**Hand-over note: solar park operator, visit of this week**

The customer washes low-slope panel arrays with poles and hoses. It is slow, and people keep stepping on the glass. They want a remote-controlled, tracked robot that drives on the panels and scrubs them with water. We plan 200 a year.

**Cleaning**
- A strip at least 1,000 mm wide per pass, driving either way. The tracks must not be the last thing to touch the glass.
- Top speed at least 30 m/min.

**Site**
- Wet glass sloping up to 12 degrees. Panel joints up to 30 mm wide, clamps up to 15 mm high.
- Mean pressure under the tracks at most 10 kPa.
- It must stop by itself before the edge of the array. The handset's stop button or loss of radio must also stop it, even if the processor hangs.
- IP65.

**Water**
- Their pump gives 10 l/min at 3 bar, and up to 6 bar with the taps shut. Their hose ends in a standard quick coupling.
- The hose pulls with up to 50 N from any side, and must not wind up as the robot turns.
- The water is hard, so the spray lines must be easy to flush.

**Power**
- 4 hours a charge. Their chargers are for 24 V lithium packs. The pack is changed on site, in gloves.

**Handling**
- At most 60 kg without the hose. The two main lifting points take 250 N each.
- It travels in a trailer bay 1,450 mm wide, 1,550 mm long and 500 mm high.
- A worn brush is changed on site with hand tools.

**Money**
- They will pay about 12,000 euro. That leaves us 5,500 euro to make one, and 25,000 euro for all tooling.

---

## What the glass allows

I size for 60 kg, or 589 N, and aim for 46 kg. Two belts 100 mm wide touch the glass over the 500 mm between their axles. The tread's grooves leave about two thirds of that as rubber: 589 / (2 × 0.5 × 0.1 × 0.66) = 8.9 kPa. Belts 75 mm wide would give 11.9 kPa, over the limit.

Light weight hurts grip. At 46 kg (451 N) the climb takes 451 × sin 12° + 50 = 144 N. At an assumed wet friction of 0.4 the tracks can give 0.4 × 451 × cos 12° = 176 N. That margin is thin, so the brushes must not take weight off the tracks. Sunk 6 mm, the bristles still carry some: 32 / 0.4 = 80 N would use it up, so their push must be measured and the sink set to suit.

## Brushes that follow the tracks both ways

| Choice | Alternative | Why it loses |
|---|---|---|
| A roller brush at each end | One brush at one end | Driving one way, the tracks run over the clean strip |
| Brush module hung on height screws | Module resting on its bristles | Each brush would take about 69 N off the tracks, which leaves 121 N of grip against 144 N needed |
| Brush motor inside the beam, with a chain | Motor in line with the roller | With like modules turned half round: 2 × (597 + 22 for the bearing + 160) = 1,558 mm, too much for the trailer bay either way round |
| Bent sheet and laser-cut plate | Cast or pressed chassis | Its tools would eat the tooling money at 200 a year |

The two modules share nearly all their pieces. Each swings on two 20 mm arms. A screw in a lug on each side plate stops the arm's heel, so the bristles sink 6 mm and no more. An obstacle can lift the roller by about 110 mm before a stop finger meets its bolt. One turn of the height screws moves the brush about 5 mm, which takes up bristle wear.

The roller is 200 mm in diameter and 1,167 mm over the bristles. Its tufted sleeve slides on a 40 mm tube and is held by two screws. It comes off at the idle end, once the bearing, end plate and slinger there are off.

## Torque at the tracks and rollers

The wheel has 56 teeth of 10 mm pitch, so it works at 89 mm radius. At 60 rpm the belt runs at 33.6 m/min.

| Case | Needed | Available |
|---|---|---|
| Climb, 60 kg with hose | (122 + 50) / 2 × 0.089 = 7.7 N m a track | 16.6 rated, 33.2 peak |
| Turn on the spot, dry glass, friction 0.8 | 0.8 × 589 × 0.5 / 4 / 0.421 × 0.089 = 12.5 N m | the same |
| Both together | 20 N m | Above the rating, so for short spells only |
| Hold on the slope | 7.7 N m | Brake: 1 N m × 50 = 50 N m |
| Brush, estimated 55 W at 300 rpm | 1.8 N m | 4.3 rated |

Each travel motor is 172 mm long, and the box is 270 mm wide inside. Two in line don't fit, so one drives at the front right and the other at the rear left.

I pretension each belt run to about 270 N. The wheel's centre lies 75.5 mm from the gearhead's face, so 540 N on an overhung wheel would tilt the gearhead with 41 N m. It allows 10. The wheel's outer end therefore runs on a bearing on a stub axle in the side plate. The stub finds its line in a wide hole and is clamped while the belt is slack.

The brush chain pulls 4.3 / 0.0214 = 201 N. The gearhead sits in a 10 mm pocket in its sliding mount, which puts the chain 16.7 mm from its face: 3.4 N m of tilt. Without the pocket it would be 5.4 N m. The motor's maker must confirm the 3.4, and 7.0 at the 9 N m peak.

## A sealed box with the battery under a hatch

Estimated mean power is 55 W a brush, 25 W a track and 20 W for brakes and control: 180 W. A 24 V, 30 Ah pack holds 720 Wh, which is 4.0 hours. Whether the customer's chargers end at its 29.4 V is to be asked.

The pack stands in a tray with flared walls and has a bow grip for gloves. Lid and hatch close on foam. There is no fan; heat leaves through the aluminium walls, and a membrane vent evens the pressure. How hot the box gets in the sun has to be worked out.

Each driver limits its motor to 16 A, so four draw 64 A behind a 70 A fuse. The contactor coil and the brakes are fed through the receiver's stop relay. A stop or lost radio cuts the drives and closes the brakes without the processor.

Like plugs on the driver leads or the sensor leads could be swapped in a repair, and send the robot over the edge. So each lead's plug at the controller board has its own pitch or number of ways, and no two can change places. Only the two brakes' plugs are alike, and they hang on one output. Cables loop from the end walls into the beams, with slack for the arms' swing.

## Water without a twisted hose

The customer's quick coupling, whose pattern is to be asked, goes on a rotary union on a bridge above the lid. The hose's 50 N bends the bridge with 50 × 74 / 2 / 36.8 = 50 MPa beside the union, against 130 or more at yield; the lid below is to be tested. A tee below the union feeds a pipe at each brush. Five deflector nozzles in front and seven fan nozzles behind use 5 × 0.8 + 7 × 0.6 = 8.2 l/min at 3 bar. Screw plugs in the pipes' ends come out for flushing.

The rear hose crosses the hatch. It leaves by a coupling that seals on both sides, so no water runs over the open box.

## Seeing the edge in time

Four distance sensors look down past the brushes, about 480 mm ahead of the front axle and 450 mm behind the rear one. Worst case is downhill at 0.56 m/s with the hose pulling along. Braking is then 0.71 m/s², and the stop takes 56 mm of delay, 40 mm to confirm the edge and 221 mm of braking: 317 mm, and more with the bristles' push. At a friction of 0.37 it would take about 470 mm, and a robot that slides off could kill someone. It needs a safety line to an anchor above the array, always kept too short to let it over the lower edge; where that hooks on, clear of hose and brushes however the robot turns, has to be worked out.

## Materials and processes

| Pieces | Material | Process, and what it asks |
|---|---|---|
| Box, lid, hatch, beams, hoods, covers | 5052-H32 sheet, 1.5 to 2.5 mm | Laser and brake, the covers' noses rolled; bends with an inside radius of one thickness, corners welded where they must seal |
| Inner and side plates | 5052-H32, 4 and 6 mm | Laser; windows save mass |
| Arms, motor mounts | 6061-T6 | Milled from plate |
| Eight wheel halves | PBT-GF30 | Injection moulded in one shared mould; drafted, then tooth tips milled so the belt bears over its full width |
| Hubs, idler and roller axles, pipe sockets | 6061-T6 | Turned |
| Stub axles, roller shafts, pivot sleeves | Stainless 303 | Turned |
| Road rollers | Acetal | Turned |
| Roller cores, spray pipes | 6063-T6 tube | Sawn and drilled |

At 1,600 halves a year the wheel is the one piece that earns a mould. Belts, gearmotors, bearings, chains, brush sleeves, sensors, valves and electrics are bought, except the controller board.

## Building and servicing it

1. Weld and coat the box; fit cross members, handles and rods.
2. Fit travel motors, inner plates, wheels and belts. The outer wheel halves go on last and shut in the belt's guide rib.
3. Fit the side plates, clamp the stubs, then tension the belts with the jack screws.
4. Fit the electrics, battery and lid.
5. Build each brush module aside and pin it on with two pivot screws.

## Check against the brief

| Target | Verdict |
|---|---|
| Strip 1,000 mm, either way | Met: 1,164 mm at the bristles' tips, and a brush follows the tracks both ways |
| 30 m/min | Met at 24 V: 33.6. To be tested on a nearly empty pack: at 21 V a 60 rpm winding may fall to 33.6 × 21 / 24 = 29.4. The travel motors therefore have a 65 rpm winding, for 36.4 × 21 / 24 = 31.9 at 8% less torque, and the controller holds them to 60 rpm |
| 12 degrees with 50 N of hose | To be tested: 144 N against 176 N rests on the assumed friction and leaves out the bristles' push |
| Joints 30 mm, clamps 15 mm | Clamps to be tested: the plates clear them at 22 mm, but the wheel rims beside the belts reach down to 4 mm and must roll over them. Joints to be tested: an edge must last for 40 mm of travel, but crossed at 45 degrees a 30 mm joint lasts 42, so that rule must change; and what the sensors read over a gap is unproven |
| 10 kPa | Met: 8.9 at 60 kg |
| Stop before the edge | Missed until the safety line's hook is worked out. The stop itself is to be tested: 317 mm against 450 |
| Stop button, lost radio | Provided by the relay circuit; to be tested with the processor halted, and for the delay |
| IP65 | To be tested |
| 10 l/min at 3 bar | Met: 8.2 |
| 6 bar | Pipe wall at the plugs' threads 0.6 × 16 / 4 = 2.4 MPa, against about 65 at yield beside a weld; welds to be tested |
| Hose must not wind up; flushing | The union turns endlessly, but whether the supply hose slides over the rear hose's arch is to be tested. Flushing met by the end plugs; the rear ones have 30 mm in front of them and need a short key, which isn't in the model yet |
| 4 hours at 24 V | Just missed on these estimates: brakes, contactor, drivers, sensors and lamp alone take 20.3 W, over the 20 counted for brakes and control. A larger pack is needed |
| Pack and brush changed on site | Brush met. Pack to be tested in gloves: the rear hose's coupling, only 16 mm thick, must come off first |
| 60 kg | To be weighed: 46 budgeted, about 52 estimated |
| 250 N a lifting point | To be tested at the thin wall, and at 1.5 × 589 / 2 = 442 N, since two people may lift all 60 kg; the backing strips may have to grow |
| Trailer bay | Met: 1,314 × about 1,380 × 419 mm |
| Cost and tooling | Not costed; bent sheet, one wheel mould and like modules serve it, but quotes must show it before release |

Some weak spots stay open. At 52 kg two people lift about 255 N each, over the 250, so the pack should come out first or all four handles be used until the points are proven at 442 N. Gaps over 40 mm read as an edge, though the tracks could bridge more. The rear hose must come off before the hatch opens, and the hand valve shuts only the front row. The driver leads' other ends, at the drivers, are alike. A swap there could still send it over the edge, so they must be made to differ before release, and each drive and each sensor is tried after wiring, and again after every repair.

The model that follows has no hook for the safety line yet; release waits for that, and for every test, change and question still open above.

design.py (build123d, millimetres) builds the pieces and their assembly, and ends with product, the parts list, where each made piece names the folder of its shop programs. Its other words: bodies: what moves as one, the first standing still; joins: how the copies of a body hold; joints: a tree, each at 0 in the pose drawn; stops: copies that meet at the end of a range; couples: gears, screws, belts and cables; rolls: how it runs on the floor; cables: drawn only; order: each copy with the way it comes from, and how far; show: about six seconds of the product at work; along: threaded on before the wire is fixed; carries: the load of its use; yearly: how many are made in a year; spec: the ratings, loads, sizes and flows of such a product; drives: what moves each axis; tools: tool points with their payload. Part 1 of 4:

FILE: design.py
"""Tracked solar panel cleaning robot. The front is -y; running gear and brush modules repeat half a turn about z."""
from math import acos, asin, atan2, cos, degrees, hypot, pi, radians, sin, tan

from build123d import *

SHEET = 2
PITCH = {3: 0.5, 4: 0.7, 5: 0.8, 6: 1, 8: 1.25}
CLEAR = {3: 3.4, 4: 4.5, 5: 5.5, 6: 6.6, 8: 9}
SUNK_HEAD = {3: 6.72, 5: 11.2, 8: 17.92}  # ISO 10642
CLINCH_HOLE, SMALL_CLINCH_HOLE, STANDOFF_HOLE = 6.4, 4.2, 7.1
BLIND_NUTS = {3: (SMALL_CLINCH_HOLE, 6.3, 8.5, 5.8), 5: (CLINCH_HOLE, 8.7, 9.8, 7.3)}  # closed self-clinching nuts: hole, body, length, depth of thread

# ---- Box
TUB_W, TUB_L, TUB_BOTTOM, TUB_TOP, RIM = 274, 654, 58, 252, 18
WALL_X, END_Y, FLOOR_Z = TUB_W / 2, TUB_L / 2, TUB_BOTTOM + SHEET
LID_W, LID_L, LID_TOP, LID_SKIRT = 280, 660, 256, 25
SIDE_SCREW_X, SIDE_SCREW_YS, END_SCREW_X, END_SCREW_Y = 128, (-280, 0, 280), 75, 318
LID_SCREWS = [(s * SIDE_SCREW_X, y) for s in (1, -1) for y in SIDE_SCREW_YS] + [(s * END_SCREW_X, e * END_SCREW_Y) for s in (1, -1) for e in (1, -1)]
GASKET_T, GASKET_HOLE, SPACER_D = 3, 8.5, 8  # spacers stop the lid with the foam squeezed by a third
LID_GASKET = (TUB_W - 2, TUB_L - 2, 3), (TUB_W - 34, TUB_L - 34, 3)  # outside and inside: width, length, corner radius
HATCH_W, HATCH_L, HATCH_H, HATCH_SKIRT, HATCH_Y = 276, 224, 20, 19, 150
HATCH_TOP, HATCH_FRONT = LID_TOP + HATCH_H, HATCH_Y - HATCH_L / 2
OPENING_W, OPENING_L, OPENING_R, COAMING_H, COAMING_GAP = 224, 200, 10, 14, 0.5
HATCH_GASKET, HATCH_FOAM = ((OPENING_W + 7, OPENING_L + 7, OPENING_R + 3.5), (OPENING_W - 9, OPENING_L - 9, OPENING_R - 4.5)), 6  # the coaming squeezes it to 4
HINGE_X, HINGE_L, HINGE_LEAF, KNUCKLE, HINGE_HOLE_PITCH, HINGE_HOLE_OUT = 96, 44, 14, 6, 30, 9
HINGE_Y, HINGE_Z, HATCH_OPEN = HATCH_FRONT - KNUCKLE / 2, LID_TOP + KNUCKLE / 2, 98
HINGE_XS = [s * HINGE_X + k * HINGE_HOLE_PITCH / 2 for s in (1, -1) for k in (1, -1)]
LATCH_Y, LATCH_CUT, LATCH_THROW = 220, (30, 42), 8
LAMP_AT, AERIAL_AT, BUTTON_AT = (-83, 293), (0, 298), (83, 293)
LAMP_HOLE, AERIAL_HOLE, BUTTON_HOLE = 22, 12, 19
SOCKET_X, SOCKET_Z, SOCKET_HOLE, SOCKET_SCREWS = 92, 203, 18.5, 21
SENSOR_SOCKET_X, SENSOR_SOCKET_Z, SENSOR_SOCKET_D, VENT_Z, VENT_D = -45, 95, 16, 200, 12
TENON_Z, TENON_H, TENON_SUNK = 180, 52, 1  # the sides end in tenons, which lie sunk and show as seams at the corners of the end walls
RATING_W, RATING_H, RATING_T, RATING_Z = 92, 64, 1, 167
HANDLE_D, HANDLE_SPAN, HANDLE_FOOT, HANDLE_LEG, HANDLE_CRANK, HANDLE_R, HANDLE_TAP = 12, 140, 29, 42, 60, 18, 12
HANDLE_Z = 216
BACKING_L, BACKING_W, BACKING_T = 170, 26, 4
MEMBER_W, MEMBER_H, MEMBER_Y, MEMBER_HOLES, MEMBER_XS, MEMBER_TAP = 12, 30, 105, 15, (-112, -40, 40, 112), 14
MEMBER_Z = TUB_BOTTOM - MEMBER_H / 2
ROD_D, ROD_Y, ROD_Z, ROD_TAP = 14, 317, 215, 13

# ---- Inside the box
DECK_W, DECK_L, DECK_T, DECK_Y, DECK_POST, DECK_POST_TAP = 230, 244, 4, -83, 12, 7
DECK_Z = TUB_BOTTOM + DECK_POST + DECK_T
DECK_POSTS = [(x, y) for x in (-108, 108) for y in (-136, 33)] + [(0, -198)]
DRIVERS, DRIVER_EARS = [(55, -170), (-55, -102), (55, -102), (-55, -170)], 88
BOARD_W, BOARD_L, BOARD_T, BOARD_AT, BOARD_HOLES, BOARD_POST = 116, 86, 1.6, (-52, -20), (108, 78), 8
BOARD_POSTS = [(BOARD_AT[0] + s * BOARD_HOLES[0] / 2, BOARD_AT[1] + e * BOARD_HOLES[1] / 2) for s in (1, -1) for e in (1, -1)]
BOARD_PLUGS = {"supply": (49, 18), "contactor": (49, 3), "receiver": (49, -15), "driver 1": (35, -36), "driver 3": (12, -36), "driver 4": (-12, -36), "driver 2": (-35, -36),
               "brake 1": (-50, -18), "brake 2": (-50, -3), "lamp": (-50, 14), "front sensors": (-32, 36), "rear sensors": (-10, 36), "button": (30, 36),
               "pre-charge": (49, -28.5)}
HEADER_PITCH = {"PH": 2, "XH": 2.5, "Micro-Fit": 3, "VH": 3.96}
BUS_AT, BUS_EARS, CONTACTOR_AT, CONTACTOR_EARS, FUSE_AT, FUSE_EARS, RECEIVER_AT = (62, -56), 84, (44, -20), 52, (96, -8), 56, (44, 20)
CONTROL_FUSE_AT = (76, 19)
EARED = [*[(at, DRIVER_EARS) for at in DRIVERS], (BUS_AT, BUS_EARS), (CONTACTOR_AT, CONTACTOR_EARS)]
DECK_TAPS = [(x + s * ears / 2, y) for (x, y), ears in EARED for s in (1, -1)] + [(FUSE_AT[0], FUSE_AT[1] + s * FUSE_EARS / 2) for s in (1, -1)]
BATTERY_W, BATTERY_L, BATTERY_H, BATTERY_Y, PAD_T = 200, 120, 160, HATCH_Y, 5
GRIP_W, GRIP_H, GRIP_BAR = 110, 30, 10  # room for a gloved hand
TRAY_W, TRAY_L, TRAY_H, TRAY_WALLS, STRAP_W, STRAP_Z = 208, 128, 72, (80, 180), 25, 30
FLARE_L, FLARE_ANGLE = 22, 30  # catches a pack that comes down 13 off its place
PAD, PAD_HOLE, PAD_HOLES = (BATTERY_W - 4, BATTERY_L - 4, 5), 14, [(x, MEMBER_Y - BATTERY_Y) for x in MEMBER_XS[1:3]]
BATTERY_Z = FLOOR_Z + SHEET + PAD_T

# ---- Running gear: T10 belt, 156 teeth, on wheels of 56 teeth
BELT_PITCH, BELT_TOOTH, BELT_W, RIB_W, RIB_H = 10, 2.5, 100, 6, 4
TREAD_DEPTH, TREAD_GROOVE, TREAD_ZIGS, TREAD_SWING, TREAD_ROWS = 1.5, 4, 12, 9, 132
TREAD_SEAMS, SEAM_W, SEAM_START = 12, 2, 0.86
TRACK_X, AXLE_Y, AXLE_Z = 210.5, 250, 97
WHEEL_TEETH, WHEEL_D, WHEEL_W, WHEEL_WEB, WHEEL_RIM, WHEEL_DRAFT, WHEEL_RIBS = 56, 176.4, 84, 3.5, 2.4, 0.6, 8
HALF_W, TIP_STOCK, WEB_WINDOW, WEB_WINDOW_R = 47, 0.7, 34, 60
RIM_D, RIM_BORE, RIM_SCREW_R, RIM_BOSS, RIM_PILOT = 186, 162, 79, 6.4, 2.4
CLAMP_D, CLAMP_T = 65, 3
GAP_TOP, GAP_ROOT, GAP_DEPTH = 6.2, 4, 2.7  # T10 tooth gap
WHEEL_IN, WHEEL_OUT = TRACK_X - WHEEL_W / 2, TRACK_X + WHEEL_W / 2
HUB_D, HUB_BORE, FLANGE_D, GROOVE_W, WHEEL_PCD = 40, 26, 68, 8, 55
B6001, B6002 = (12, 28, 8), (15, 32, 9)  # bore, outside, width
HUB_SEAT, ROLLER_SEAT = B6002[1] - 0.02, B6001[1] - 0.09  # pressed against shoulders: N7 in aluminium, tighter in acetal
CIRCLIPS = {12: (11.5, 1.8, 3.3)}  # DIN 471 by shaft: groove, back, lugs
CIRCLIP_SLOT, CIRCLIP_PLAY = 1.1, 0.1
END_WASHER_D, END_WASHER_T = 22, 3
KEY, KEY_L, WHEEL_KEY_L, KEY_SUNK = 5, 20, 25, 3  # DIN 6885 A
DRIVE_SHAFT, DRIVE_SEAT, KEYWAY_TOP = 14, 28, 9.3
INNER_X, INNER_T, INNER_H = 152, 4, 144
INNER_WINDOW, INNER_WINDOWS = (112, 86, 16), [(y, 108) for y in (-135, -5, 125)]
SIDE_X, SIDE_T = 265, 6
SIDE_WINDOW, SIDE_WINDOWS, AXLE_HOLE = (108, 128, 20), [(y, 122) for y in (-126, 0, 126)], 8.5
END_WINDOW, END_WINDOWS = (74, 64, 20), [(s * 235, 154) for s in (1, -1)]
SIDE_OUT, AXLE_IN = SIDE_X + SIDE_T, INNER_X + INNER_T
AXLE_L = SIDE_X - AXLE_IN
SIDE_OUTLINE = [(175, 22), (310, 72), (346, 116), (346, 184), (338, 240), (236, 240), (206, 216)]
ROLLER_D, ROLLER_BORE, ROLLER_GROOVE, ROLLER_YS, ROLLER_COLLAR, ROLLER_TAP = 50, 24, 5, (-140, -70, 0, 70, 140), 15, 15
ROLLER_Z = AXLE_Z - WHEEL_D / 2 + BELT_TOOTH + ROLLER_D / 2
IDLER_COLLAR, IDLER_TRAVEL, IDLER_SHORT, SPACER_OUT, SPACER_NOSE = 19, 10, 0.5, 24, 1
SPACER_L, SPACER_BORE = WHEEL_IN - AXLE_IN, B6002[0] + 0.1
STUB_COLLAR, STUB_L, STUB_FIT, STUB_FLOAT, STUB_HOLE = 20, SIDE_X - WHEEL_OUT + B6002[2], B6002[0] - 0.03, 0.5, 10
BLOCK, BLOCK_L, BLOCK_HOLES, BLOCK_Y = 10, 30, 20, 297
SHOE_W, SHOE_BACK, SHOE_AHEAD, SHOE_TAP = 20, 12, 28, 18
CARRIER_D, CARRIER_L, CARRIER_BORE, GEAR_PILOT, GEAR_PCD, PILOT_SEAT = 62, INNER_X - WALL_X, 22, 36, 48, 2.5
PILOT_FIT = GEAR_PILOT + 0.1
SEAL, SEAL_SEAT = (17, 30, 7), 7.5  # DIN 3760

# ---- Brush module: its frame stands on the roller's axis, with u toward the beam and w up the beam's face
BRUSH_Y, BRUSH_D, BRUSH_L, BRUSH_ROWS, TILT = 547, 200, 1168, 72, 24
CORE_D, CORE_WALL, CORE_L, SLEEVE_D = 40, 1.5, 1146, 54
PLUG_L, PLUG_LIP, PIN_D, PIN_IN = 30, 2, 5, 15
SLEEVE_PLAY, SLEEVE_SPOT, SLEEVE_SEAT = 0.4, 11, 26
PLUG_OUT, PLUG_FIT = CORE_L / 2 + PLUG_LIP, CORE_D - 2 * CORE_WALL - 0.4  # room for the tube's tolerance, filled with retaining compound
SHAFT_D, SHAFT_IN, IDLE_SHAFT_L, SPROCKET_BORE, SPROCKET_X, SPROCKET_L = 17, PLUG_OUT - PLUG_L, 75, 15, 623, 25
SLINGER_D, SLINGER_X = 56, 581
BEAM_U, BEAM_L, BEAM_H, BEAM_FLANGE, BEAM_T = 168, 1194, 76, 45, 2.5
WEB_U = BEAM_U - BEAM_T
SLOT_L, SLOT_H, SLOT_XS, SLOT_W = 90, 10, (370, 485), 17
JUNCTION_X, JUNCTION_U, JUNCTION_L, JUNCTION_W, JUNCTION_H, JUNCTION_HOLES, JUNCTION_PORTS = -215, 147, 44, 26, 12, 16, 13
HOLDER_BORE, HOLDER_T, HOLDER_REACH, HOLDER_U = 8, 1.2, 12, 140
HOLDER_EYE, MOTOR_HOLDER_X, LEAD_HOLDER_XS = HOLDER_BORE / 2 + HOLDER_T, 250, (-350, -490)
TIE_XS, TIE_W, TIE_BUNDLE, LEAD_D = (-450, -280, -100, 100, 280), 3.6, 7.2, 3.5
BEAM_HANDLE_U, GROMMET_X, GROMMET_W, GROMMET_HOLE = 149, 125, 19, 16
LEAD_HOLE, LEAD_U, LEAD_SLOT = 12, 134, 5  # the sensors' leads are laid in through the slot, so no plug has to pass the hole
FEED_HOLES = (-GROMMET_X, -GROMMET_W), (-GROMMET_X, GROMMET_W)  # for the sensors' feed, in the front and the rear beam
END_T, END_FACE_W, END_TOP_U, END_TAP, END_POST_U = 10, 17, 143, 13, 70
END_OUT, END_X = BEAM_L / 2, BEAM_L / 2 - END_T / 2
END_TOP = BEAM_H / 2 - BEAM_T - 0.4  # room in the channel for two coats and the brake's scatter
UNIT_BOLTS, UNIT_FLANGE, UNIT_HOLE = 56, 7, 24  # KFL003 flange unit
CHAIN_PITCH, CHAIN_ROLLER, CHAIN_LINKS, SPROCKET_TEETH, SPROCKET_T = 9.525, 6.35, 42, 14, 5.3  # ISO 606 06B-1
MOTOR_U, CHAIN_X = (CHAIN_LINKS - SPROCKET_TEETH) / 2 * CHAIN_PITCH, SPROCKET_X + SPROCKET_T / 2
MOTOR_D, MOTOR_L, MOTOR_PILOT, MOTOR_PCD, MOTOR_TRAVEL = 52, 160, 26, 40, 4
MOUNT_L, MOUNT_H, MOUNT_T, MOUNT_POCKET, MOUNT_CLAMPS, MOTOR_SOCKET_U = 62, 68, 15, 10, (21.5, 26.5), 12
MOUNT_X, MOTOR_ROOM = END_OUT + SHEET, MOTOR_D + 0.4
MOTOR_X = MOUNT_X + MOUNT_POCKET  # the gearhead reaches through the end plate, so that the chain runs close to its bearings
COVER_IN, COVER_OUT, NOSE_AT, NOSE_R, COVER_LOW = 585, 654, (3, 6), 46, -50
COVER_ROOT, COVER_HIGH = BEAM_U + SHEET, NOSE_AT[1] + NOSE_R
COVER_SLOPE = degrees(asin(NOSE_R / hypot(COVER_ROOT - NOSE_AT[0], NOSE_AT[1] - COVER_LOW)) - atan2(NOSE_AT[1] - COVER_LOW, COVER_ROOT - NOSE_AT[0]))
BRACKET_X, BRACKET_W, BRACKET_UPRIGHT, BRACKET_TOP, BRACKET_CHEEK = 558, 46, 36, 74, 26
BRACKET_LEGS, BRACKET_BENDS, BRACKET_BOLTS, BRACKET_BOLT_WS = (84, 101), (50, 19), 18, (1, 23)
BRACKET_SLOT, CHEEK_HOLES, CHEEK_HOLE = (13, 72, 2), [(-35, -16), (-65, -16)], 10
WING_L, WING_DEPTHS, BETWEEN_CHEEKS = 66, (18, 8), BRACKET_W - 2 * SHEET - 0.2  # the cheeks run on under the hood
SEAT_L, SEAT_Y, STUD_YS, STUD_HOLE = 70, -37, (-22, -58), 7
FOOT_L, FOOT_T, FOOT_U, FOOT_SCREW_U = 24, 4, 156, 151
HOOD_L, HOOD_T, HOOD_LIP, HOOD_FACETS, HOOD_BENDS, HOOD_NOTCH = 1170, 1.5, 36, (82, 76, 44), (20, 63), 533
HOOD_HOLE_XS, HOOD_HOLE_S = (-368, -136, 136, 368), 21
WINDOW, WINDOW_S = (29, 37), 52  # stops short of the bend
SENSOR_X, SENSOR_S, SENSOR_PORT, POD_HOLES, SENSOR_D = 368, 22, 19, (88, 24), 18
POD_W, POD_H, POD_OUT, POD_SENSOR = 66, 40, 32, 18
SENSOR_L, SENSOR_TAIL, SENSOR_SHADE, SENSOR_MOUTH, SENSOR_NUT_H = 52, 9, 18, 10, 4  # the tail stands that far above the shelf's underside
TAB_W, TAB_Y, TAB_FOOT, TAB_LEG, TAB_SHELF, TAB_SENSOR, TAB_LEAN = 44, -74, 25, 52, 40, 25, 28  # under the front hood
TAB_STUDS, LEAD_STUD_S, STUD_CLIP_D, STUD_CLIP_H, STUD_CLIP_REACH = [(s * 13, 15) for s in (1, -1)], 26, 10, 11, 10

# ---- Arms
PIVOT_Y, PIVOT_Z, DROP, LIFT = 316, 184, 1.5, 25  # on its height screws the module stands 1.5 degrees down, and the bristles sink 6
ARM_X, ARM_T, ARM_ROOT, ARM_SCREW_W, ARM_TAP, ARM_TAIL, ARM_BOSS = 277.5, 20, 36, 25, 15, ((294, 8), (294, 35)), 15
HEEL_AHEAD, HEEL_TOP, HEEL_LEVER, HEEL_BOTTOM, HEEL_TAP, HEEL_HEAD = 33, 16, 44, 60, 12, 4  # from the pivot
HEEL_PAD = HEEL_LEVER + 2.5  # the pad lies lower than the height screw, whose tip travels down it as the arm rises
SECTOR_T, SECTOR_R, STOP_R, STOP_ANGLE, STOP_HEAD, SECTOR_SCREWS = 4, 13, 72, 37, 10, (24, 46)
SECTOR_ANGLE, SECTOR_FAN, SECTOR_FINGER = STOP_ANGLE - TILT + LIFT, ((58, -30), (65, -10)), (84, 17)
BUSH = (16, 18, 12, 24)  # bore, outside, length, flange
SLEEVE_L, SLEEVE_HEAD, SLEEVE_HEAD_D, SLEEVE_FIT, PIVOT_HOLE, STOP_HOLE = 29, 3, BUSH[3], BUSH[0] - 0.05, 8.2, 6.2  # 1.5 of end play each way
PIVOT_NUT_HOLE, PIVOT_NUT_SPIGOT, PIVOT_NUT_H = 10, 2, 5.5
LUG_OUTLINE, LUG_T, LUG_Y, LUG_SCREW = [(0, 0), (32, 0), (32, 3), (5, 30), (0, 30)], 10, 330, (ARM_X + ARM_T / 2 - SIDE_OUT, 8)
LUG_Z = PIVOT_Z - HEEL_LEVER - LUG_SCREW[1]
HEIGHT_SCREW_L = 30  # a turn moves the brush 5: three turns out the bristles sink 20, and fully in it parks them 45 above the glass

# ---- Water
BRIDGE_Y, BRIDGE_W, BRIDGE_H, BRIDGE_T, BRIDGE_FOOT, BRIDGE_LS, BRIDGE_HOLES = -27, 90, 89, 3, 16, (46, 66), (108, 40)
BRIDGE_TOP = LID_TOP + BRIDGE_H
G12, G14, R18, M16 = (20.96, 1.814), (13.16, 1.337), (9.73, 0.907), (16, 1.5)  # ISO 228 and ISO 7 pipe threads, DIN 906 plugs: diameter, pitch
TUBE_D, TUBE_BORE, TEE_DROP, TEE_TURN, TEE_HALF, TUBE_IN = 12, 8, 48, -20, 24, 16
LINK_RUNS, LINK_BEND, LINK_R, VALVE_L, VALVE_ROLL = (100, 56), 26, 60, 70, -25
TEE_PORT, PORT_THREAD, COUPLER_D, COUPLER_L = 13, 7, 16, 24  # the coupler ends short of the open hatch
NIPPLE_D, NIPPLE_L, NIPPLE_BORE, NIPPLE_BODY = 8, 12, 5, 30
PIPE_D, PIPE_WALL, PIPE_OFF, FRONT_PIPE_L, REAR_PIPE_L = 20, 3, 11.5, 1070, 1010
# Both rows graze the brush. Front: 120 degree fans pass under the beam and the motor, and after 130 mm are 450 wide. Rear: 120 degree fans are 215 wide after 62 mm.
# In each row they overlap by a quarter or more, and reach past the ends of the bristles.
FRONT_NOZZLE_XS, REAR_NOZZLE_XS = [240 * k for k in range(-2, 3)], [160 * k for k in range(-3, 4)]
NOZZLE_FLATS, NOZZLE_H, NOZZLE_THREAD = 12, 9, 6.5  # the useful length of R1/8
BOSS_D, BOSS_H, STEM_L, BOSS_SADDLE, BOSS_BORE, BOSS_TAP, NOZZLE_FEED = 16, 16, 28, 4.5, 8.8, 8, 6  # welded sockets; their 8 of Rp1/8 lie clear of the seam's heat
FRONT_NOZZLES, REAR_NOZZLES = 180 + TILT, 155  # degrees round from the inlet
INLET_D, INLET_H, INLET_SADDLE, INLET_BORE, INLET_TAP = 18, 17, 6, 8, 9
PIPE_PLUG_L, PIPE_PLUG_TAP, CLIP_X = 10, 13, 60
CLIP_REACH, CLIP_W, CLIP_LEGS = 18, 12, 3  # nylon P-clip 20 for M5
REAR_PIPE_S, REAR_CLIP_XS = 45, (-400, -120, 120, 400)  # the rear pipe hangs on weld studs, with its inlet in the window of the hood
PIPE_STUD_L, STUD_WASHER_T = 16, 1.6  # each clip lies on a washer that clears its stud's flange

X, Y, Z, NX, NY, NZ = (1, 0, 0), (0, 1, 0), (0, 0, 1), (-1, 0, 0), (0, -1, 0), (0, 0, -1)
UP, DOWN = (Align.CENTER, Align.CENTER, Align.MIN), (Align.CENTER, Align.CENTER, Align.MAX)
CUT = Mode.SUBTRACT


def polar(r, angle, about=(0, 0)):
    return (about[0] + r * cos(radians(angle)), about[1] + r * sin(radians(angle)))


def grid(dx, dy, about=(0, 0)):
    return [(about[0] + s * dx / 2, about[1] + e * dy / 2) for s in (1, -1) for e in (1, -1)]


def facing(point, way, across=None):
    """A place whose z points along way."""
    return Location(Plane(origin=point, z_dir=way, x_dir=across or (Y if way[0] else X)))


MODULE = Pos(0, -BRUSH_Y, BRUSH_D / 2) * Rot(TILT, 0, 0)
BRACKET = MODULE * Pos(0, BEAM_U + SHEET, BRACKET_TOP) * Rot(BRACKET_BENDS[0] - 90, 0, 0)
ON_SEAT = Pos(0, -BRACKET_LEGS[1], 0) * Rot(BRACKET_BENDS[1], 0, 0)
ON_UPRIGHT = Rot(-BRACKET_BENDS[0], 0, 0)
HOOD = BRACKET * ON_SEAT * Pos(0, 0, HOOD_T)
ON_SLOPE = Pos(0, -HOOD_FACETS[0], 0) * Rot(HOOD_BENDS[0], 0, 0)
ON_SKIRT = ON_SLOPE * Pos(0, -HOOD_FACETS[1], 0) * Rot(HOOD_BENDS[1], 0, 0)
ON_SHELF = Rot(-TAB_LEAN, 0, 0) * Pos(0, -TAB_SENSOR, -TAB_LEG - SHEET)  # the front sensors look down and ahead, past the brush and away from its throw
ON_WING = ON_SEAT * Pos(0, 0, HOOD_T) * ON_SLOPE
CHEEK_HOLDERS = [Pos(0, -50, -20), ON_WING * Pos(0, -25, -8.5) * Rot(180, 0, 0)]  # in the bracket; z points from the screw to the lead
PIVOT = tuple((MODULE.inverse() * Pos(0, -PIVOT_Y, PIVOT_Z)).position)[1:]  # in the module's frame
STOP_AT = polar(STOP_R, STOP_ANGLE, (-PIVOT_Y, PIVOT_Z))
SECTOR_HOLES = [polar(r, SECTOR_ANGLE, PIVOT) for r in SECTOR_SCREWS]
GEAR_BOLTS = [polar(GEAR_PCD / 2, a) for a in range(45, 360, 90)]
GEAR_HOLES = [(y - AXLE_Y, z + AXLE_Z) for y, z in GEAR_BOLTS]
HUB_BOLTS = [polar(WHEEL_PCD / 2, a) for a in range(0, 360, 45)]  # the two halves take every other one
RIM_SCREWS = [polar(RIM_SCREW_R, a) for a in range(45, 360, 90)]
MOTOR_HOLES = [(MOTOR_U, s * MOTOR_PCD / 2) for s in (1, -1)]
MOUNT_HOLES = [(MOTOR_U + MOUNT_CLAMPS[0], s * MOUNT_CLAMPS[1]) for s in (1, -1)]
MEMBER_SCREWS = grid(2 * MEMBER_Y, MEMBER_HOLES, (0, MEMBER_Z))
BLOCK_SCREWS = [(BLOCK_Y, AXLE_Z + s * BLOCK_HOLES / 2) for s in (1, -1)]
SENSOR_SOCKET = facing((SENSOR_SOCKET_X, -END_Y, SENSOR_SOCKET_Z), NY)
VENT = facing((0, END_Y, VENT_Z), Y)


# ======== Sketches and tools that the pieces share
def outline(points, radius=0):
    with BuildSketch() as shape:
        Polygon(*points, align=None)
        if radius:
            fillet(shape.vertices(), radius)
    return shape.sketch


def folded(line, t):
    """Section of a bent sheet. The metal lies left of the line; each inside radius is one thickness."""
    line = [Vector(p) for p in line]
    ways = [(b - a).normalized() for a, b in zip(line, line[1:])]
    lefts = [Vector(-w.Y, w.X) for w in ways]
    mitres = [lefts[0], *((a + b) / (1 + a.dot(b)) for a, b in zip(lefts, lefts[1:])), lefts[-1]]
    back = [p + m * t for p, m in zip(line, mitres)]
    with BuildSketch() as section:
        Polygon(*line, *back[::-1], align=None)
        for k in range(1, len(line) - 1):
            outside, inside = (line[k], back[k]) if ways[k - 1].cross(ways[k]).Z > 0 else (back[k], line[k])
            fillet(section.vertices().sort_by_distance(outside)[0], 2 * t)
            fillet(section.vertices().sort_by_distance(inside)[0], t)
    return section.sketch


def pan(w, l, h):
    """A sheet with its top at z = 0 and four skirts, whose ears close the corners."""
    flat = 2 * SHEET + 1
    with BuildPart() as part:
        for plane, across, along in ((Plane.XZ, w, l), (Plane.YZ, l, w)):
            extrude(plane * folded([(across / 2, -h), (across / 2, 0), (-across / 2, 0), (-across / 2, -h)], SHEET), along / 2 - flat, both=True)
        with Locations(*[(s * (w - SHEET) / 2, 0, -h) for s in (1, -1)]):
            Box(SHEET, l, h - flat, align=UP)
        with Locations(*[(0, s * (l - SHEET) / 2, -h) for s in (1, -1)]):
            Box(w - 2 * SHEET - 0.8, SHEET, h - flat, align=UP)
    return part.part


def turned(profile):
    """A solid of revolution about z from its half section (radius, z)."""
    with BuildPart() as part:
        revolve(Plane.XZ * outline(profile), Axis.Z)
    return part.part


def tapped(d, depth, pitch=None):
    """A blind thread down from z = 0, drilled three pitches deeper."""
    pitch = pitch or PITCH[d]
    core, end = (d - pitch) / 2, depth + 3 * pitch
    return turned([(0, 0), (d / 2, 0), (d / 2, -depth), (core, -depth), (core, -end), (0, -end - 0.6 * core)])


def hexagon(flats):
    with BuildSketch() as shape:
        RegularPolygon(flats / 2, 6, major_radius=False)
    return shape.sketch


def pierce(places, d, depth=12):
    """Holes of the piece in hand, square to each place and reaching depth to both sides of it."""
    with Locations(*places):
        Cylinder(d / 2, 2 * depth, mode=CUT)


# ======== Box
def make_tub():
    """The sides, the ears beside the rims and the joints of the rims are welded tight and ground flush; the tenons are welded from inside."""
    with BuildPart() as tub:
        line = [(RIM - END_Y, TUB_TOP), (-END_Y, TUB_TOP), (-END_Y, TUB_BOTTOM), (END_Y, TUB_BOTTOM), (END_Y, TUB_TOP), (END_Y - RIM, TUB_TOP)]
        extrude(Plane.YZ * folded(line, SHEET), WALL_X, both=True)
        with Locations((WALL_X, 0, TUB_TOP), (-WALL_X, 0, TUB_TOP)):  # room for the rims of the sides
            Box(2 * RIM + 1, 2 * TUB_L, 6 * SHEET, mode=CUT)
        with Locations(*[(x, y, TUB_TOP) for x, y in grid(TUB_W - RIM + 1, TUB_L - SHEET)]):  # ears close the corners up to the gasket
            Box(RIM - 1, SHEET, 3 * SHEET, align=DOWN)
        with Locations(*[(x, y, TENON_Z) for x, y in grid(TUB_W, TUB_L)]):
            Box(2 * SHEET, 4 * SHEET, TENON_H, align=UP, mode=CUT)
        pierce([SENSOR_SOCKET], SENSOR_SOCKET_D + 0.4)
        pierce([VENT], VENT_D + 0.4)
        pierce([(x, y, TUB_TOP) for x, y in grid(2 * END_SCREW_X, 2 * END_SCREW_Y)], CLINCH_HOLE)
        pierce([(x, s * MEMBER_Y, FLOOR_Z) for x in MEMBER_XS for s in (1, -1)], CLEAR[5])
        pierce([(x, y, FLOOR_Z) for x, y in DECK_POSTS], STANDOFF_HOLE)
        for x, y in grid(2 * SOCKET_X, TUB_L):
            pierce([facing((x, y, SOCKET_Z), Y)], SOCKET_HOLE)
            pierce([facing((a, y, z), Y) for a, z in grid(SOCKET_SCREWS, SOCKET_SCREWS, (x, SOCKET_Z))], SMALL_CLINCH_HOLE)
    return tub.part


def make_tub_side():
    with BuildPart() as side:
        extrude(Plane.XZ * folded([(WALL_X, FLOOR_Z), (WALL_X, TUB_TOP), (WALL_X - RIM, TUB_TOP)], SHEET), END_Y - SHEET, both=True)
        fillet(side.edges().filter_by(Axis.X).group_by(Axis.Z)[0], SHEET)
        with Locations((WALL_X - SHEET / 2, 0, TENON_Z + TENON_H / 2)):
            Box(SHEET, TUB_L - 2 * TENON_SUNK, TENON_H - 0.6)
        pierce([(SIDE_SCREW_X, y, TUB_TOP) for y in SIDE_SCREW_YS], CLINCH_HOLE)
        pierce([facing((WALL_X, -AXLE_Y, AXLE_Z), X)], GEAR_PILOT + 0.5)
        pierce([facing((WALL_X, y, z), X) for y, z in GEAR_HOLES + [(ROD_Y, ROD_Z), (-ROD_Y, ROD_Z)]], CLEAR[5])
        pierce([facing((WALL_X, s * HANDLE_SPAN / 2, HANDLE_Z), X) for s in (1, -1)], CLEAR[6])
    return side.part


def make_lid():
    with BuildPart() as lid:
        add(pan(LID_W, LID_L, LID_SKIRT))
        with BuildSketch():
            with Locations((0, HATCH_Y)):
                RectangleRounded(OPENING_W, OPENING_L, OPENING_R)
        extrude(amount=-SHEET, mode=CUT)
        pierce(LID_SCREWS, CLEAR[5])
        pierce(grid(*BRIDGE_HOLES, (0, BRIDGE_Y)), CLINCH_HOLE)
        pierce([(x, HINGE_Y - HINGE_HOLE_OUT) for x in HINGE_XS], SMALL_CLINCH_HOLE)
        for at, d in ((LAMP_AT, LAMP_HOLE), (AERIAL_AT, AERIAL_HOLE), (BUTTON_AT, BUTTON_HOLE)):
            pierce([at], d + 0.4)
    return lid.part


def make_coaming():
    with BuildPart() as coaming:
        with BuildSketch():
            RectangleRounded(OPENING_W + 2 * SHEET, OPENING_L + 2 * SHEET, OPENING_R + SHEET)
            RectangleRounded(OPENING_W, OPENING_L, OPENING_R, mode=CUT)
            with Locations((0, -OPENING_L / 2)):  # the seam, closed by the weld
                Rectangle(COAMING_GAP, 4 * SHEET, mode=CUT)
        extrude(amount=COAMING_H)
    return coaming.part


def make_lid_gasket():
    with BuildPart() as gasket:
        with BuildSketch():
            RectangleRounded(*LID_GASKET[0])
            RectangleRounded(*LID_GASKET[1], mode=CUT)
            with Locations(*LID_SCREWS):
                Circle(GASKET_HOLE / 2, mode=CUT)
        extrude(amount=GASKET_T)
    return gasket.part


def make_hatch():
    with BuildPart() as hatch:
        add(pan(HATCH_W, HATCH_L, HATCH_SKIRT))
        with Locations((0, LATCH_Y - HATCH_Y)):
            Box(LATCH_CUT[0] + 0.4, LATCH_CUT[1] + 0.4, 4 * SHEET, mode=CUT)
        pierce([facing((x, -HATCH_L / 2, HINGE_Z + HINGE_HOLE_OUT - HATCH_TOP), Y) for x in HINGE_XS], CLEAR[3], 3)
    return hatch.part


def make_hatch_gasket():
    with BuildPart() as gasket:
        with BuildSketch():
            RectangleRounded(*HATCH_GASKET[0])
            RectangleRounded(*HATCH_GASKET[1], mode=CUT)
        extrude(amount=HATCH_FOAM)
    return gasket.part


def make_rating_plate():
    with BuildPart() as plate:
        with BuildSketch():
            RectangleRounded(RATING_W, RATING_H, 2)
        extrude(amount=RATING_T)
    return plate.part


def make_handle():
    """Stands on z = 0 and is cranked toward +y."""
    lean = Vector(0, sin(radians(HANDLE_CRANK)), cos(radians(HANDLE_CRANK)))
    feet = [Vector(s * HANDLE_SPAN / 2, 0, 0) for s in (-1, 1)]
    knees = [foot + Vector(0, 0, HANDLE_FOOT) for foot in feet]
    with BuildPart() as handle:
        with BuildLine() as path:
            FilletPolyline(feet[0], knees[0], knees[0] + lean * HANDLE_LEG, knees[1] + lean * HANDLE_LEG, knees[1], feet[1], radius=HANDLE_R)
        with BuildSketch(Plane(origin=feet[0])):
            Circle(HANDLE_D / 2)
        sweep(path=path.line)
        with Locations(*[facing(foot, NZ) for foot in feet]):
            add(tapped(6, HANDLE_TAP), mode=CUT)
    return handle.part


def make_handle_backing():
    """Spreads the handle's load over the thin wall."""
    with BuildPart() as strip:
        with BuildSketch():
            RectangleRounded(BACKING_L, BACKING_W, 4)
        extrude(amount=BACKING_T)
        pierce([(s * HANDLE_SPAN / 2, 0) for s in (1, -1)], CLEAR[6])
    return strip.part


def make_cross_member():
    with BuildPart() as member:
        Box(2 * INNER_X, MEMBER_W, MEMBER_H)
        with Locations(*[facing((x, 0, z), (x, 0, 0)) for x, z in grid(2 * INNER_X, MEMBER_HOLES)]):
            add(tapped(6, MEMBER_TAP), mode=CUT)
        with Locations(*[(x, 0, MEMBER_H / 2) for x in MEMBER_XS]):
            add(tapped(5, MEMBER_TAP), mode=CUT)
    return member.part


def tapped_bar(profile, d, depth):
    """A turned bar with a blind thread in each end."""
    length = max(z for r, z in profile)
    with BuildPart() as bar:
        add(turned([(0, 0), *profile, (0, length)]))
        with Locations(facing((0, 0, 0), NZ), (0, 0, length)):
            add(tapped(d, depth), mode=CUT)
    return bar.part


def make_cross_rod():
    r, length = ROD_D / 2, SIDE_X - WALL_X
    return tapped_bar([(r - 0.5, 0), (r, 0.5), (r, length - 0.5), (r - 0.5, length)], 5, ROD_TAP)


def make_deck():
    with BuildPart() as deck:
        with BuildSketch():
            with Locations((0, DECK_Y)):
                RectangleRounded(DECK_W, DECK_L, 6)
        extrude(amount=-DECK_T)
        pierce(DECK_POSTS, CLEAR[4])
        pierce(DECK_TAPS, 4)
        pierce(BOARD_POSTS, 3)
    return deck.part


def make_battery_tray():
    """Four flared walls lead the pack in; the rear one also screens it from the travel motor."""
    with BuildPart() as tray:
        with Locations((0, 0, SHEET / 2)):
            Box(TRAY_W - 4 * SHEET, TRAY_L - 4 * SHEET, SHEET)
        for plane, across, wall in ((Plane.XZ, TRAY_W, TRAY_WALLS[0]), (Plane.YZ, TRAY_L, TRAY_WALLS[1])):
            half = [(across / 2, 0), (across / 2, TRAY_H), polar(FLARE_L, 90 - FLARE_ANGLE, (across / 2, TRAY_H))]
            extrude(plane * folded([(-a, z) for a, z in half[::-1]] + half, SHEET), wall / 2, both=True)
        pierce(PAD_HOLES, CLEAR[5])
        with BuildSketch(Plane.XZ):
            with Locations((0, STRAP_Z)):
                SlotOverall(STRAP_W + 5, 4)
        extrude(amount=TRAY_L, both=True, mode=CUT)
    return tray.part


def make_battery_pad():
    with BuildPart() as pad:
        with BuildSketch():
            RectangleRounded(*PAD)
            with Locations(*PAD_HOLES):
                Circle(PAD_HOLE / 2, mode=CUT)
        extrude(amount=PAD_T)
    return pad.part


def make_controller_board():
    with BuildPart() as board:
        with BuildSketch():
            Rectangle(BOARD_W, BOARD_L)
        extrude(amount=BOARD_T)
        pierce(grid(*BOARD_HOLES), 3.2)
    return board.part


# ======== Running gear; the plates lie with x along the travel and y up
def axle_holes():
    """Openings that the inner plate and the side plate share."""
    with BuildSketch() as holes:
        with Locations(*[(y, ROLLER_Z) for y in ROLLER_YS]):
            Circle(CLEAR[6] / 2)
        with Locations((AXLE_Y, AXLE_Z)):
            SlotCenterToCenter(IDLER_TRAVEL, AXLE_HOLE)
        with Locations(*BLOCK_SCREWS):
            Circle(CLEAR[4] / 2)
    return holes.sketch


def make_inner_plate():
    with BuildPart() as plate:
        with BuildSketch():
            with Locations((0, AXLE_Z)):
                SlotCenterToCenter(2 * AXLE_Y, INNER_H)
            with Locations(*INNER_WINDOWS):
                RectangleRounded(*INNER_WINDOW, mode=CUT)
            add(axle_holes(), mode=CUT)
        extrude(amount=INNER_T)
        pierce([(-AXLE_Y, AXLE_Z)], CARRIER_BORE + 2)
        pierce(GEAR_HOLES, CLEAR[5])
        pierce(MEMBER_SCREWS, CLEAR[6])
    return plate.part


def make_side_plate():
    with BuildPart() as plate:
        with BuildSketch():
            add(outline(SIDE_OUTLINE + [(-y, z) for y, z in SIDE_OUTLINE[::-1]], 15))
            with Locations(*SIDE_WINDOWS):
                RectangleRounded(*SIDE_WINDOW, mode=CUT)
            with Locations(*END_WINDOWS):
                RectangleRounded(*END_WINDOW, mode=CUT)
            add(axle_holes(), mode=CUT)
        extrude(amount=SIDE_T)
        pierce([(-AXLE_Y, AXLE_Z)], STUB_HOLE)
        pierce([(s * PIVOT_Y, PIVOT_Z) for s in (1, -1)], PIVOT_NUT_HOLE)
        pierce([(s * STOP_AT[0], STOP_AT[1]) for s in (1, -1)], STOP_HOLE)
        with Locations((ROD_Y, ROD_Z, SIDE_T), (-ROD_Y, ROD_Z, SIDE_T)):
            CounterSinkHole(CLEAR[5] / 2, SUNK_HEAD[5] / 2, counter_sink_angle=90)
    return plate.part


def make_stop_lug():
    with BuildPart() as lug:
        extrude(outline(LUG_OUTLINE), LUG_T, Z)
        pierce([LUG_SCREW], 6)
    return lug.part


def make_tension_block():
    with BuildPart() as block:
        Box(BLOCK, BLOCK_L, BLOCK, align=UP)
        pierce([(0, s * BLOCK_HOLES / 2) for s in (1, -1)], 4)
        pierce([facing((0, 0, BLOCK / 2), X)], CLEAR[5])
    return block.part


def axle_tug(bore):
    """Lies over the idler's slot, outside the plate; a jack screw draws it toward the tension block."""
    with BuildPart() as tug:
        with Locations(((SHOE_AHEAD - SHOE_BACK) / 2, 0)):
            Box(SHOE_AHEAD + SHOE_BACK, SHOE_W, BLOCK, align=UP)
        pierce([(0, 0)], bore)
        with Locations(facing((SHOE_AHEAD, 0, BLOCK / 2), X)):
            add(tapped(5, SHOE_TAP), mode=CUT)
    return tug.part


def make_axle_shoe():
    return axle_tug(AXLE_HOLE)


def make_axle_nut():
    return axle_tug(8)


def boss_cores():
    """Hollow the bosses of the rim's screws from the back of the web."""
    with BuildPart() as cores:
        with Locations(*RIM_SCREWS):
            Cone(2.2, 1.8, HALF_W - 15, align=UP)
    return cores.part


def wheel_blank():
    """As moulded, with stock on the tips of the teeth."""
    r, step = WHEEL_D / 2, 360 / WHEEL_TEETH
    tips, floor = r + TIP_STOCK, r - GAP_DEPTH
    top, root, inside = degrees((GAP_TOP + (GAP_TOP - GAP_ROOT) * TIP_STOCK / GAP_DEPTH) / 2 / tips), degrees(GAP_ROOT / 2 / floor), floor - WHEEL_RIM
    gap = ((tips, -top), (floor, -root), (floor, root), (tips, top))
    ring, rib = FLANGE_D / 2, 2.4
    with BuildPart() as wheel:
        extrude(outline([polar(radius, k * step + a) for k in range(WHEEL_TEETH) for radius, a in gap]), HALF_W, taper=WHEEL_DRAFT)
        with Locations((0, 0, WHEEL_WEB)):
            Cone(inside - 0.8, inside - 0.3, HALF_W - WHEEL_WEB, align=UP, mode=CUT)
        add(turned([(ring, 1), (ring + rib + 0.4, 1), (ring + rib + 0.2, 16), (ring + 0.2, 16)]))
        fillet(wheel.edges().filter_by(GeomType.CIRCLE).filter_by_position(Axis.Z, WHEEL_WEB - 0.1, WHEEL_WEB + 0.1), 1)
        with BuildPart(mode=Mode.PRIVATE) as spoke:
            extrude(Plane.YZ * outline([(-rib / 2, 1), (rib / 2, 1), (rib / 2 - 0.35, 32), (0.35 - rib / 2, 32)]), inside + 0.5, X)
            extrude(Plane.XZ * outline([(ring + 1, 0), (r, 0), (r, 30), (inside - 4, 30), (ring + 6, 15), (ring + 1, 15)]), rib, both=True, mode=Mode.INTERSECT)
        with PolarLocations(0, WHEEL_RIBS):
            add(spoke.part)
        with BuildSketch(Plane.XY.offset(HALF_W)):
            with PolarLocations(RIM_SCREW_R, len(RIM_SCREWS), 45):
                Circle(RIM_BOSS / 2)
                Rectangle(inside + 0.5 - RIM_SCREW_R, RIM_BOSS, align=(Align.MIN, Align.CENTER))
        extrude(amount=1 - HALF_W, taper=-WHEEL_DRAFT)
        add(boss_cores(), mode=CUT)
        with Locations(*[(*at, HALF_W) for at in RIM_SCREWS]):
            Cone(RIM_PILOT / 2 - 0.12, RIM_PILOT / 2, 12, align=DOWN, mode=CUT)
        with PolarLocations(WEB_WINDOW_R, WHEEL_RIBS, 180 / WHEEL_RIBS):
            Cone(WEB_WINDOW / 2, WEB_WINDOW / 2 + 0.06, WHEEL_WEB, align=UP, mode=CUT)
        Cone(HUB_D / 2 + 0.1, HUB_D / 2 + 0.16, WHEEL_WEB, align=UP, mode=CUT)
        pierce(HUB_BOLTS[::2], CLEAR[5], WHEEL_WEB)
    return wheel.part

def make_wheel_half():
    """The tips are milled parallel, so that the belt's cords bear over their whole width."""
    with BuildPart() as wheel:
        add(wheel_blank())
        Cylinder(WHEEL_D / 2, HALF_W, align=UP, mode=Mode.INTERSECT)
    return wheel.part


def make_wheel_rim():
    """The flange beside the belt."""
    with BuildPart() as rim:
        with BuildSketch():
            Circle(RIM_D / 2)
            Circle(RIM_BORE / 2, mode=CUT)
            with Locations(*RIM_SCREWS):
                Circle(RIM_BOSS)
        extrude(amount=SHEET)
        with Locations(*[(*at, SHEET) for at in RIM_SCREWS]):
            CounterSinkHole(CLEAR[3] / 2, SUNK_HEAD[3] / 2, counter_sink_angle=90)
    return rim.part


def make_clamp_ring():
    """Spreads the pull of four screws over the plastic web, at 9 MPa."""
    with BuildPart() as ring:
        add(make_washer(HUB_D + 1, CLAMP_D, CLAMP_T))
        pierce(HUB_BOLTS[::2], CLEAR[5])
    return ring.part


def hub(bore):
    """The wheel halves bolt to the flange, which leaves the groove for the belt's rib."""
    r, low, high, seat = HUB_D / 2, (WHEEL_W - GROOVE_W) / 2, (WHEEL_W + GROOVE_W) / 2, HUB_SEAT / 2
    outside = [(r - 0.5, 0), (r, 0.5), (r, low), (FLANGE_D / 2, low), (FLANGE_D / 2, high), (r, high), (r, WHEEL_W - 0.5), (r - 0.5, WHEEL_W)]
    outer_seat = [(seat + 0.5, WHEEL_W), (seat, WHEEL_W - 0.5), (seat, WHEEL_W - B6002[2]), (HUB_BORE / 2, WHEEL_W - B6002[2])]
    with BuildPart() as part:
        add(turned(outside + outer_seat + bore))
        pierce([(*at, WHEEL_W / 2) for at in HUB_BOLTS], 5)
    return part.part


def make_idler_hub():
    seat = HUB_SEAT / 2
    return hub([(HUB_BORE / 2, B6002[2]), (seat, B6002[2]), (seat, 0.5), (seat + 0.5, 0)])


def make_drive_hub():
    r = DRIVE_SHAFT / 2
    with BuildPart() as part:
        add(hub([(HUB_BORE / 2, DRIVE_SEAT), (r, DRIVE_SEAT), (r, 0.4), (r + 0.4, 0)]))
        with Locations((KEYWAY_TOP / 2, 0)):
            Box(KEYWAY_TOP, KEY, DRIVE_SEAT, align=UP, mode=CUT)
    return part.part


def make_hub_washer():
    return make_washer(CLEAR[5], END_WASHER_D, END_WASHER_T)


def axle_profile(bearing, collar):
    """Its collar lies between the two inner rings, and a circlip outside each."""
    r, root, low = bearing[0] / 2, CIRCLIPS[bearing[0]][0] / 2, WHEEL_IN + bearing[2] - AXLE_IN
    high, wall = low + WHEEL_W - 2 * bearing[2], bearing[2] + CIRCLIP_PLAY
    inner, outer = [[(r, z), (root, z), (root, z + CIRCLIP_SLOT), (r, z + CIRCLIP_SLOT)] for z in (low - wall - CIRCLIP_SLOT, high + wall)]
    return [(r - 0.5, 0), (r, 0.5), *inner, (r, low), (collar / 2, low), (collar / 2, high), (r, high), *outer, (r, AXLE_L - 0.5), (r - 0.5, AXLE_L)]


def make_idler_axle():
    """Hollow for the through bolt, and short of the plates: the bolt clamps the spacers, the inner rings and its collar."""
    r, bore, low, high = B6002[0] / 2, AXLE_HOLE / 2, SPACER_L + B6002[2], AXLE_L - SPACER_L - B6002[2]
    start, end = IDLER_SHORT, AXLE_L - IDLER_SHORT
    return turned([(bore, start), (r - 0.5, start), (r, start + 0.5), (r, low), (IDLER_COLLAR / 2, low), (IDLER_COLLAR / 2, high), (r, high), (r, end - 0.5), (r - 0.5, end),
                   (bore, end)])


def make_idler_spacer():
    """Its nose bears on the inner ring, and its back on 200 mm2 of the plate beside the slot."""
    bore = SPACER_BORE / 2
    return turned([(bore + 0.4, 0), (IDLER_COLLAR / 2, 0), (IDLER_COLLAR / 2, SPACER_NOSE), (SPACER_OUT / 2, SPACER_NOSE), (SPACER_OUT / 2, SPACER_L), (bore, SPACER_L), (bore, 0.4)])


def make_roller_axle():
    return tapped_bar(axle_profile(B6001, ROLLER_COLLAR), 6, ROLLER_TAP)


def make_stub_axle():
    """Finds its line in the side plate's wide hole while the belt is slack, and is clamped there before the belt is tensioned."""
    # Its bearing then takes 330 of the belt's 540 N, and leaves 3.3 N m on the gearhead. At 20 N m its bolt holds 1800 N on the plate's masked face
    r, seat = STUB_FIT / 2, B6002[2] + STUB_FLOAT
    return turned([(4, 0), (r - 0.5, 0), (r, 0.5), (r, seat), (STUB_COLLAR / 2, seat), (STUB_COLLAR / 2, STUB_L), (4, STUB_L)])


def make_road_roller():
    r, seat, deep, low = ROLLER_D / 2, ROLLER_SEAT / 2, B6001[2], (WHEEL_W - GROOVE_W) / 2
    half = [(ROLLER_BORE / 2, deep), (seat, deep), (seat, 0.5), (seat + 0.5, 0), (r - 1, 0), (r, 1), (r, low), (r - ROLLER_GROOVE, low)]
    return turned(half + [(radius, WHEEL_W - z) for radius, z in half[::-1]])


def make_seal_carrier():
    r, pilot, seat = CARRIER_D / 2, PILOT_FIT / 2, SEAL[1] / 2
    with BuildPart() as carrier:
        add(turned([(pilot + 0.5, 0), (r, 0), (r, CARRIER_L), (seat + 0.5, CARRIER_L), (seat, CARRIER_L - 0.5), (seat, CARRIER_L - SEAL_SEAT),
                    (CARRIER_BORE / 2, CARRIER_L - SEAL_SEAT), (CARRIER_BORE / 2, PILOT_SEAT), (pilot, PILOT_SEAT), (pilot, 0.5)]))
        pierce(GEAR_BOLTS, CLEAR[5], CARRIER_L)
    return carrier.part


def along_belt(count, radius, start=0):
    """Even steps round the belt at that radius: places on the wheels' centre line, with y pointing outward."""
    straight, lap = 2 * AXLE_Y, 4 * AXLE_Y + 2 * pi * radius
    runs = [(k + start) * lap / count for k in range(count // 2)]
    half = [Pos(run - AXLE_Y, 0) if run <= straight else Pos(AXLE_Y, 0) * Rot(0, 0, -degrees((run - straight) / radius)) for run in runs]
    return half + [Rot(0, 0, 180) * place for place in half]


def make_track_belt():
    land, teeth = WHEEL_D / 2, WHEEL_TEETH + 4 * AXLE_Y // BELT_PITCH
    tip = land - BELT_TOOTH
    tooth = outline([(-1.74, tip), (1.74, tip), (2.83, land + 0.5), (-2.83, land + 0.5)])  # T10
    zigzag = [(TREAD_SWING * (k % 2 - 0.5), BELT_W * (k / TREAD_ZIGS - 0.5)) for k in range(TREAD_ZIGS + 1)]
    groove = outline([(x - TREAD_GROOVE / 2, z) for x, z in zigzag] + [(x + TREAD_GROOVE / 2, z) for x, z in zigzag[::-1]])
    with BuildPart() as cutter:
        extrude(Plane.XZ.offset(TREAD_DEPTH - AXLE_Z) * groove, 2 * TREAD_DEPTH, Y)
    with BuildPart() as belt:
        with BuildSketch():
            SlotCenterToCenter(2 * AXLE_Y, 2 * AXLE_Z)
            SlotCenterToCenter(2 * AXLE_Y, 2 * land, mode=CUT)
            with Locations(*along_belt(teeth, WHEEL_TEETH * BELT_PITCH / 2 / pi)):
                add(tooth)
        extrude(amount=BELT_W / 2, both=True)
        with BuildSketch():  # the guide rib
            SlotCenterToCenter(2 * AXLE_Y, 2 * land + 2)
            SlotCenterToCenter(2 * AXLE_Y, 2 * (tip - RIB_H), mode=CUT)
        extrude(amount=RIB_W / 2, both=True)
        with Locations(*along_belt(TREAD_ROWS, AXLE_Z, 0.5)):  # herringbone tread
            add(cutter.part, mode=CUT)
        with Locations(*[place * Pos(0, AXLE_Z) for place in along_belt(TREAD_SEAMS, AXLE_Z, SEAM_START)]):  # the joints of the tread
            Box(SEAM_W, 3 * TREAD_DEPTH, BELT_W, mode=CUT)
    return belt.part


# ======== Arms, in the module's u and w
def from_pivot(ahead, below):
    """A point of the arm as it rests on its height screw."""
    return polar(below, -90 - TILT - DROP, polar(-ahead, -TILT - DROP, PIVOT))


def heel_seat(x):
    """The face for the heel's screw, whose head is the pad that the height screw meets."""
    return facing((x, *from_pivot(HEEL_AHEAD, HEEL_PAD)), (0, *polar(1, -TILT - DROP)))


ARM_OUTLINE = [(BEAM_U, ARM_ROOT), (BEAM_U, -ARM_ROOT), from_pivot(HEEL_AHEAD, HEEL_BOTTOM), from_pivot(HEEL_AHEAD, HEEL_TOP), from_pivot(-ARM_BOSS, HEEL_TOP), *ARM_TAIL]
ARM_HEEL = facing((0, 0, 0), X).inverse() * heel_seat(ARM_T / 2)  # in the arm as it lies flat
ARM_WINDOW = [(198, 25), (198, -6), (226, -6), (258, 12), (258, 25)]


def make_arm():
    with BuildPart() as arm:
        with BuildSketch() as shape:
            Polygon(*ARM_OUTLINE, align=None)
            fillet(shape.vertices().filter_by_position(Axis.X, BEAM_U + 1, 400), 6)
            with Locations((BEAM_U, 0)):  # the spray pipe lies in this notch
                SlotCenterToCenter(2 * PIPE_OFF, PIPE_D + 0.6, mode=CUT)
            add(outline(ARM_WINDOW, 4.5), mode=CUT)
        extrude(amount=ARM_T)
        pierce([PIVOT], BUSH[1], ARM_T)
        pierce(SECTOR_HOLES, CLEAR[4], ARM_T)
        with Locations(*[facing((BEAM_U, s * ARM_SCREW_W, ARM_T / 2), NX) for s in (1, -1)]):
            add(tapped(6, ARM_TAP), mode=CUT)
        with Locations(ARM_HEEL):
            add(tapped(6, HEEL_TAP), mode=CUT)
    return arm.part


def make_sector():
    """Its finger meets the stop screw's head at full lift; it is open below, so that the module comes away once its two pivot screws are out."""
    reach, top = SECTOR_FINGER
    edge = [(-SECTOR_R, -SECTOR_R), *SECTOR_FAN, (SECTOR_FAN[1][0], STOP_HEAD / 2), (reach, STOP_HEAD / 2), (reach, top), (-SECTOR_R, SECTOR_R)]
    with BuildPart() as sector:
        with BuildSketch():
            with Locations(Location(PIVOT, SECTOR_ANGLE)):
                add(outline(edge, 3))
        extrude(amount=SECTOR_T)
        pierce([PIVOT], BUSH[1])
        pierce(SECTOR_HOLES, 4)
    return sector.part


def make_pivot_sleeve():
    r, bore, top = SLEEVE_FIT / 2, PIVOT_HOLE / 2, SLEEVE_L + SLEEVE_HEAD
    sink = SUNK_HEAD[8] / 2
    return turned([(bore, 0), (r - 0.4, 0), (r, 0.4), (r, SLEEVE_L), (SLEEVE_HEAD_D / 2, SLEEVE_L), (SLEEVE_HEAD_D / 2, top - 0.5),
                   (SLEEVE_HEAD_D / 2 - 0.5, top), (sink, top), (bore, top - sink + bore)])


# ======== Brush module
def on_web(x, w):
    return facing((x, BEAM_U, w), Y)


BRACKET_SCREWS = [(s * BRACKET_X + k * BRACKET_BOLTS / 2, w) for s in (1, -1) for k in (1, -1) for w in BRACKET_BOLT_WS]
ARM_SCREWS = grid(2 * ARM_X + ARM_T, 2 * ARM_SCREW_W)
JUNCTION_SCREWS = [(JUNCTION_X + s * JUNCTION_HOLES / 2, JUNCTION_U) for s in (1, -1)]


def beam_channel():
    edge, top = BEAM_U - BEAM_FLANGE, BEAM_H / 2
    with BuildPart() as beam:
        extrude(Plane.YZ * folded([(edge, -top), (BEAM_U, -top), (BEAM_U, top), (edge, top)], BEAM_T), BEAM_L / 2, both=True)
        with BuildSketch(Plane.XZ.offset(-BEAM_U)):
            with Locations(*[at for x in SLOT_XS for at in grid(2 * x, 2 * SLOT_W)]):
                RectangleRounded(SLOT_L, SLOT_H, 2.5)
        extrude(amount=BEAM_T, mode=CUT)
        pierce([on_web(*at) for at in BRACKET_SCREWS], CLINCH_HOLE, 3)
        pierce([(s * BRACKET_X, FOOT_SCREW_U, top) for s in (1, -1)], CLINCH_HOLE, 3)
        pierce([on_web(*at) for at in ARM_SCREWS], CLEAR[6], 3)
        pierce([on_web(*at) for at in grid(2 * END_X, 2 * END_FACE_W)], CLEAR[5], 3)
        pierce([on_web(GROMMET_X, GROMMET_W)], GROMMET_HOLE, 3)
        pierce([(x, HOLDER_U, -top) for x in (MOTOR_HOLDER_X, *LEAD_HOLDER_XS)], CLEAR[4], 3)
        pierce([(*at, -top) for at in JUNCTION_SCREWS], CLEAR[3], 3)
        with BuildSketch(Plane.XY.offset(top)):  # the sensors' leads rise inside the bracket, through a hole that is open to the flange's edge
            with Locations((-BRACKET_X, LEAD_U)):
                Circle(LEAD_HOLE / 2)
                Rectangle(LEAD_SLOT, LEAD_U - edge, align=(Align.CENTER, Align.MAX))
        extrude(amount=-BEAM_T, mode=CUT)
        pierce([(x, END_TOP_U, w) for x, w in grid(2 * END_X, BEAM_H)], CLEAR[5], 3)
        pierce([(s * HANDLE_SPAN / 2, BEAM_HANDLE_U, top) for s in (1, -1)], CLEAR[6], 3)
        pierce([(s * HANDLE_SPAN / 2, BEAM_HANDLE_U, -top) for s in (1, -1)], 12, 3)  # for the driver, and to drain
    return beam.part


def make_front_beam():
    with BuildPart() as beam:
        add(beam_channel())
        pierce([on_web(s * CLIP_X, -CLIP_REACH) for s in (1, -1)], CLEAR[5], 3)
        pierce([on_web(*FEED_HOLES[0])], GROMMET_HOLE, 3)
    return beam.part


def make_rear_beam():
    with BuildPart() as beam:
        add(beam_channel())
        pierce([on_web(*FEED_HOLES[1])], GROMMET_HOLE, 3)
    return beam.part


def drive_holes():
    """Openings that the end plate and the cover's back share; the motor slides to tighten the chain."""
    with BuildSketch() as holes:
        Circle(UNIT_HOLE / 2)
        with Locations((MOTOR_U, 0)):
            SlotCenterToCenter(MOTOR_TRAVEL, MOTOR_ROOM + 0.4)
    return holes.sketch


def end_plate_blank():
    half = [(-UNIT_BOLTS / 2 - 8, 9), (-12, 23), (70, 23), (105, END_TOP), (WEB_U, END_TOP)]
    with BuildPart() as plate:
        with BuildSketch():
            add(outline([(u, -w) for u, w in half] + half[::-1], 3))
            add(drive_holes(), mode=CUT)
        extrude(amount=END_T)
    return plate.part


def make_end_plate():
    with BuildPart() as plate:
        add(end_plate_blank())
        pierce([(s * UNIT_BOLTS / 2, 0) for s in (1, -1)], 6)
        pierce([(END_POST_U, 0), *MOUNT_HOLES], 5)
        with Locations(*[facing((WEB_U, s * END_FACE_W, END_T / 2), X) for s in (1, -1)], *[facing((END_TOP_U, s * END_TOP, END_T / 2), (0, s, 0)) for s in (1, -1)]):
            add(tapped(5, END_TAP), mode=CUT)
    return plate.part
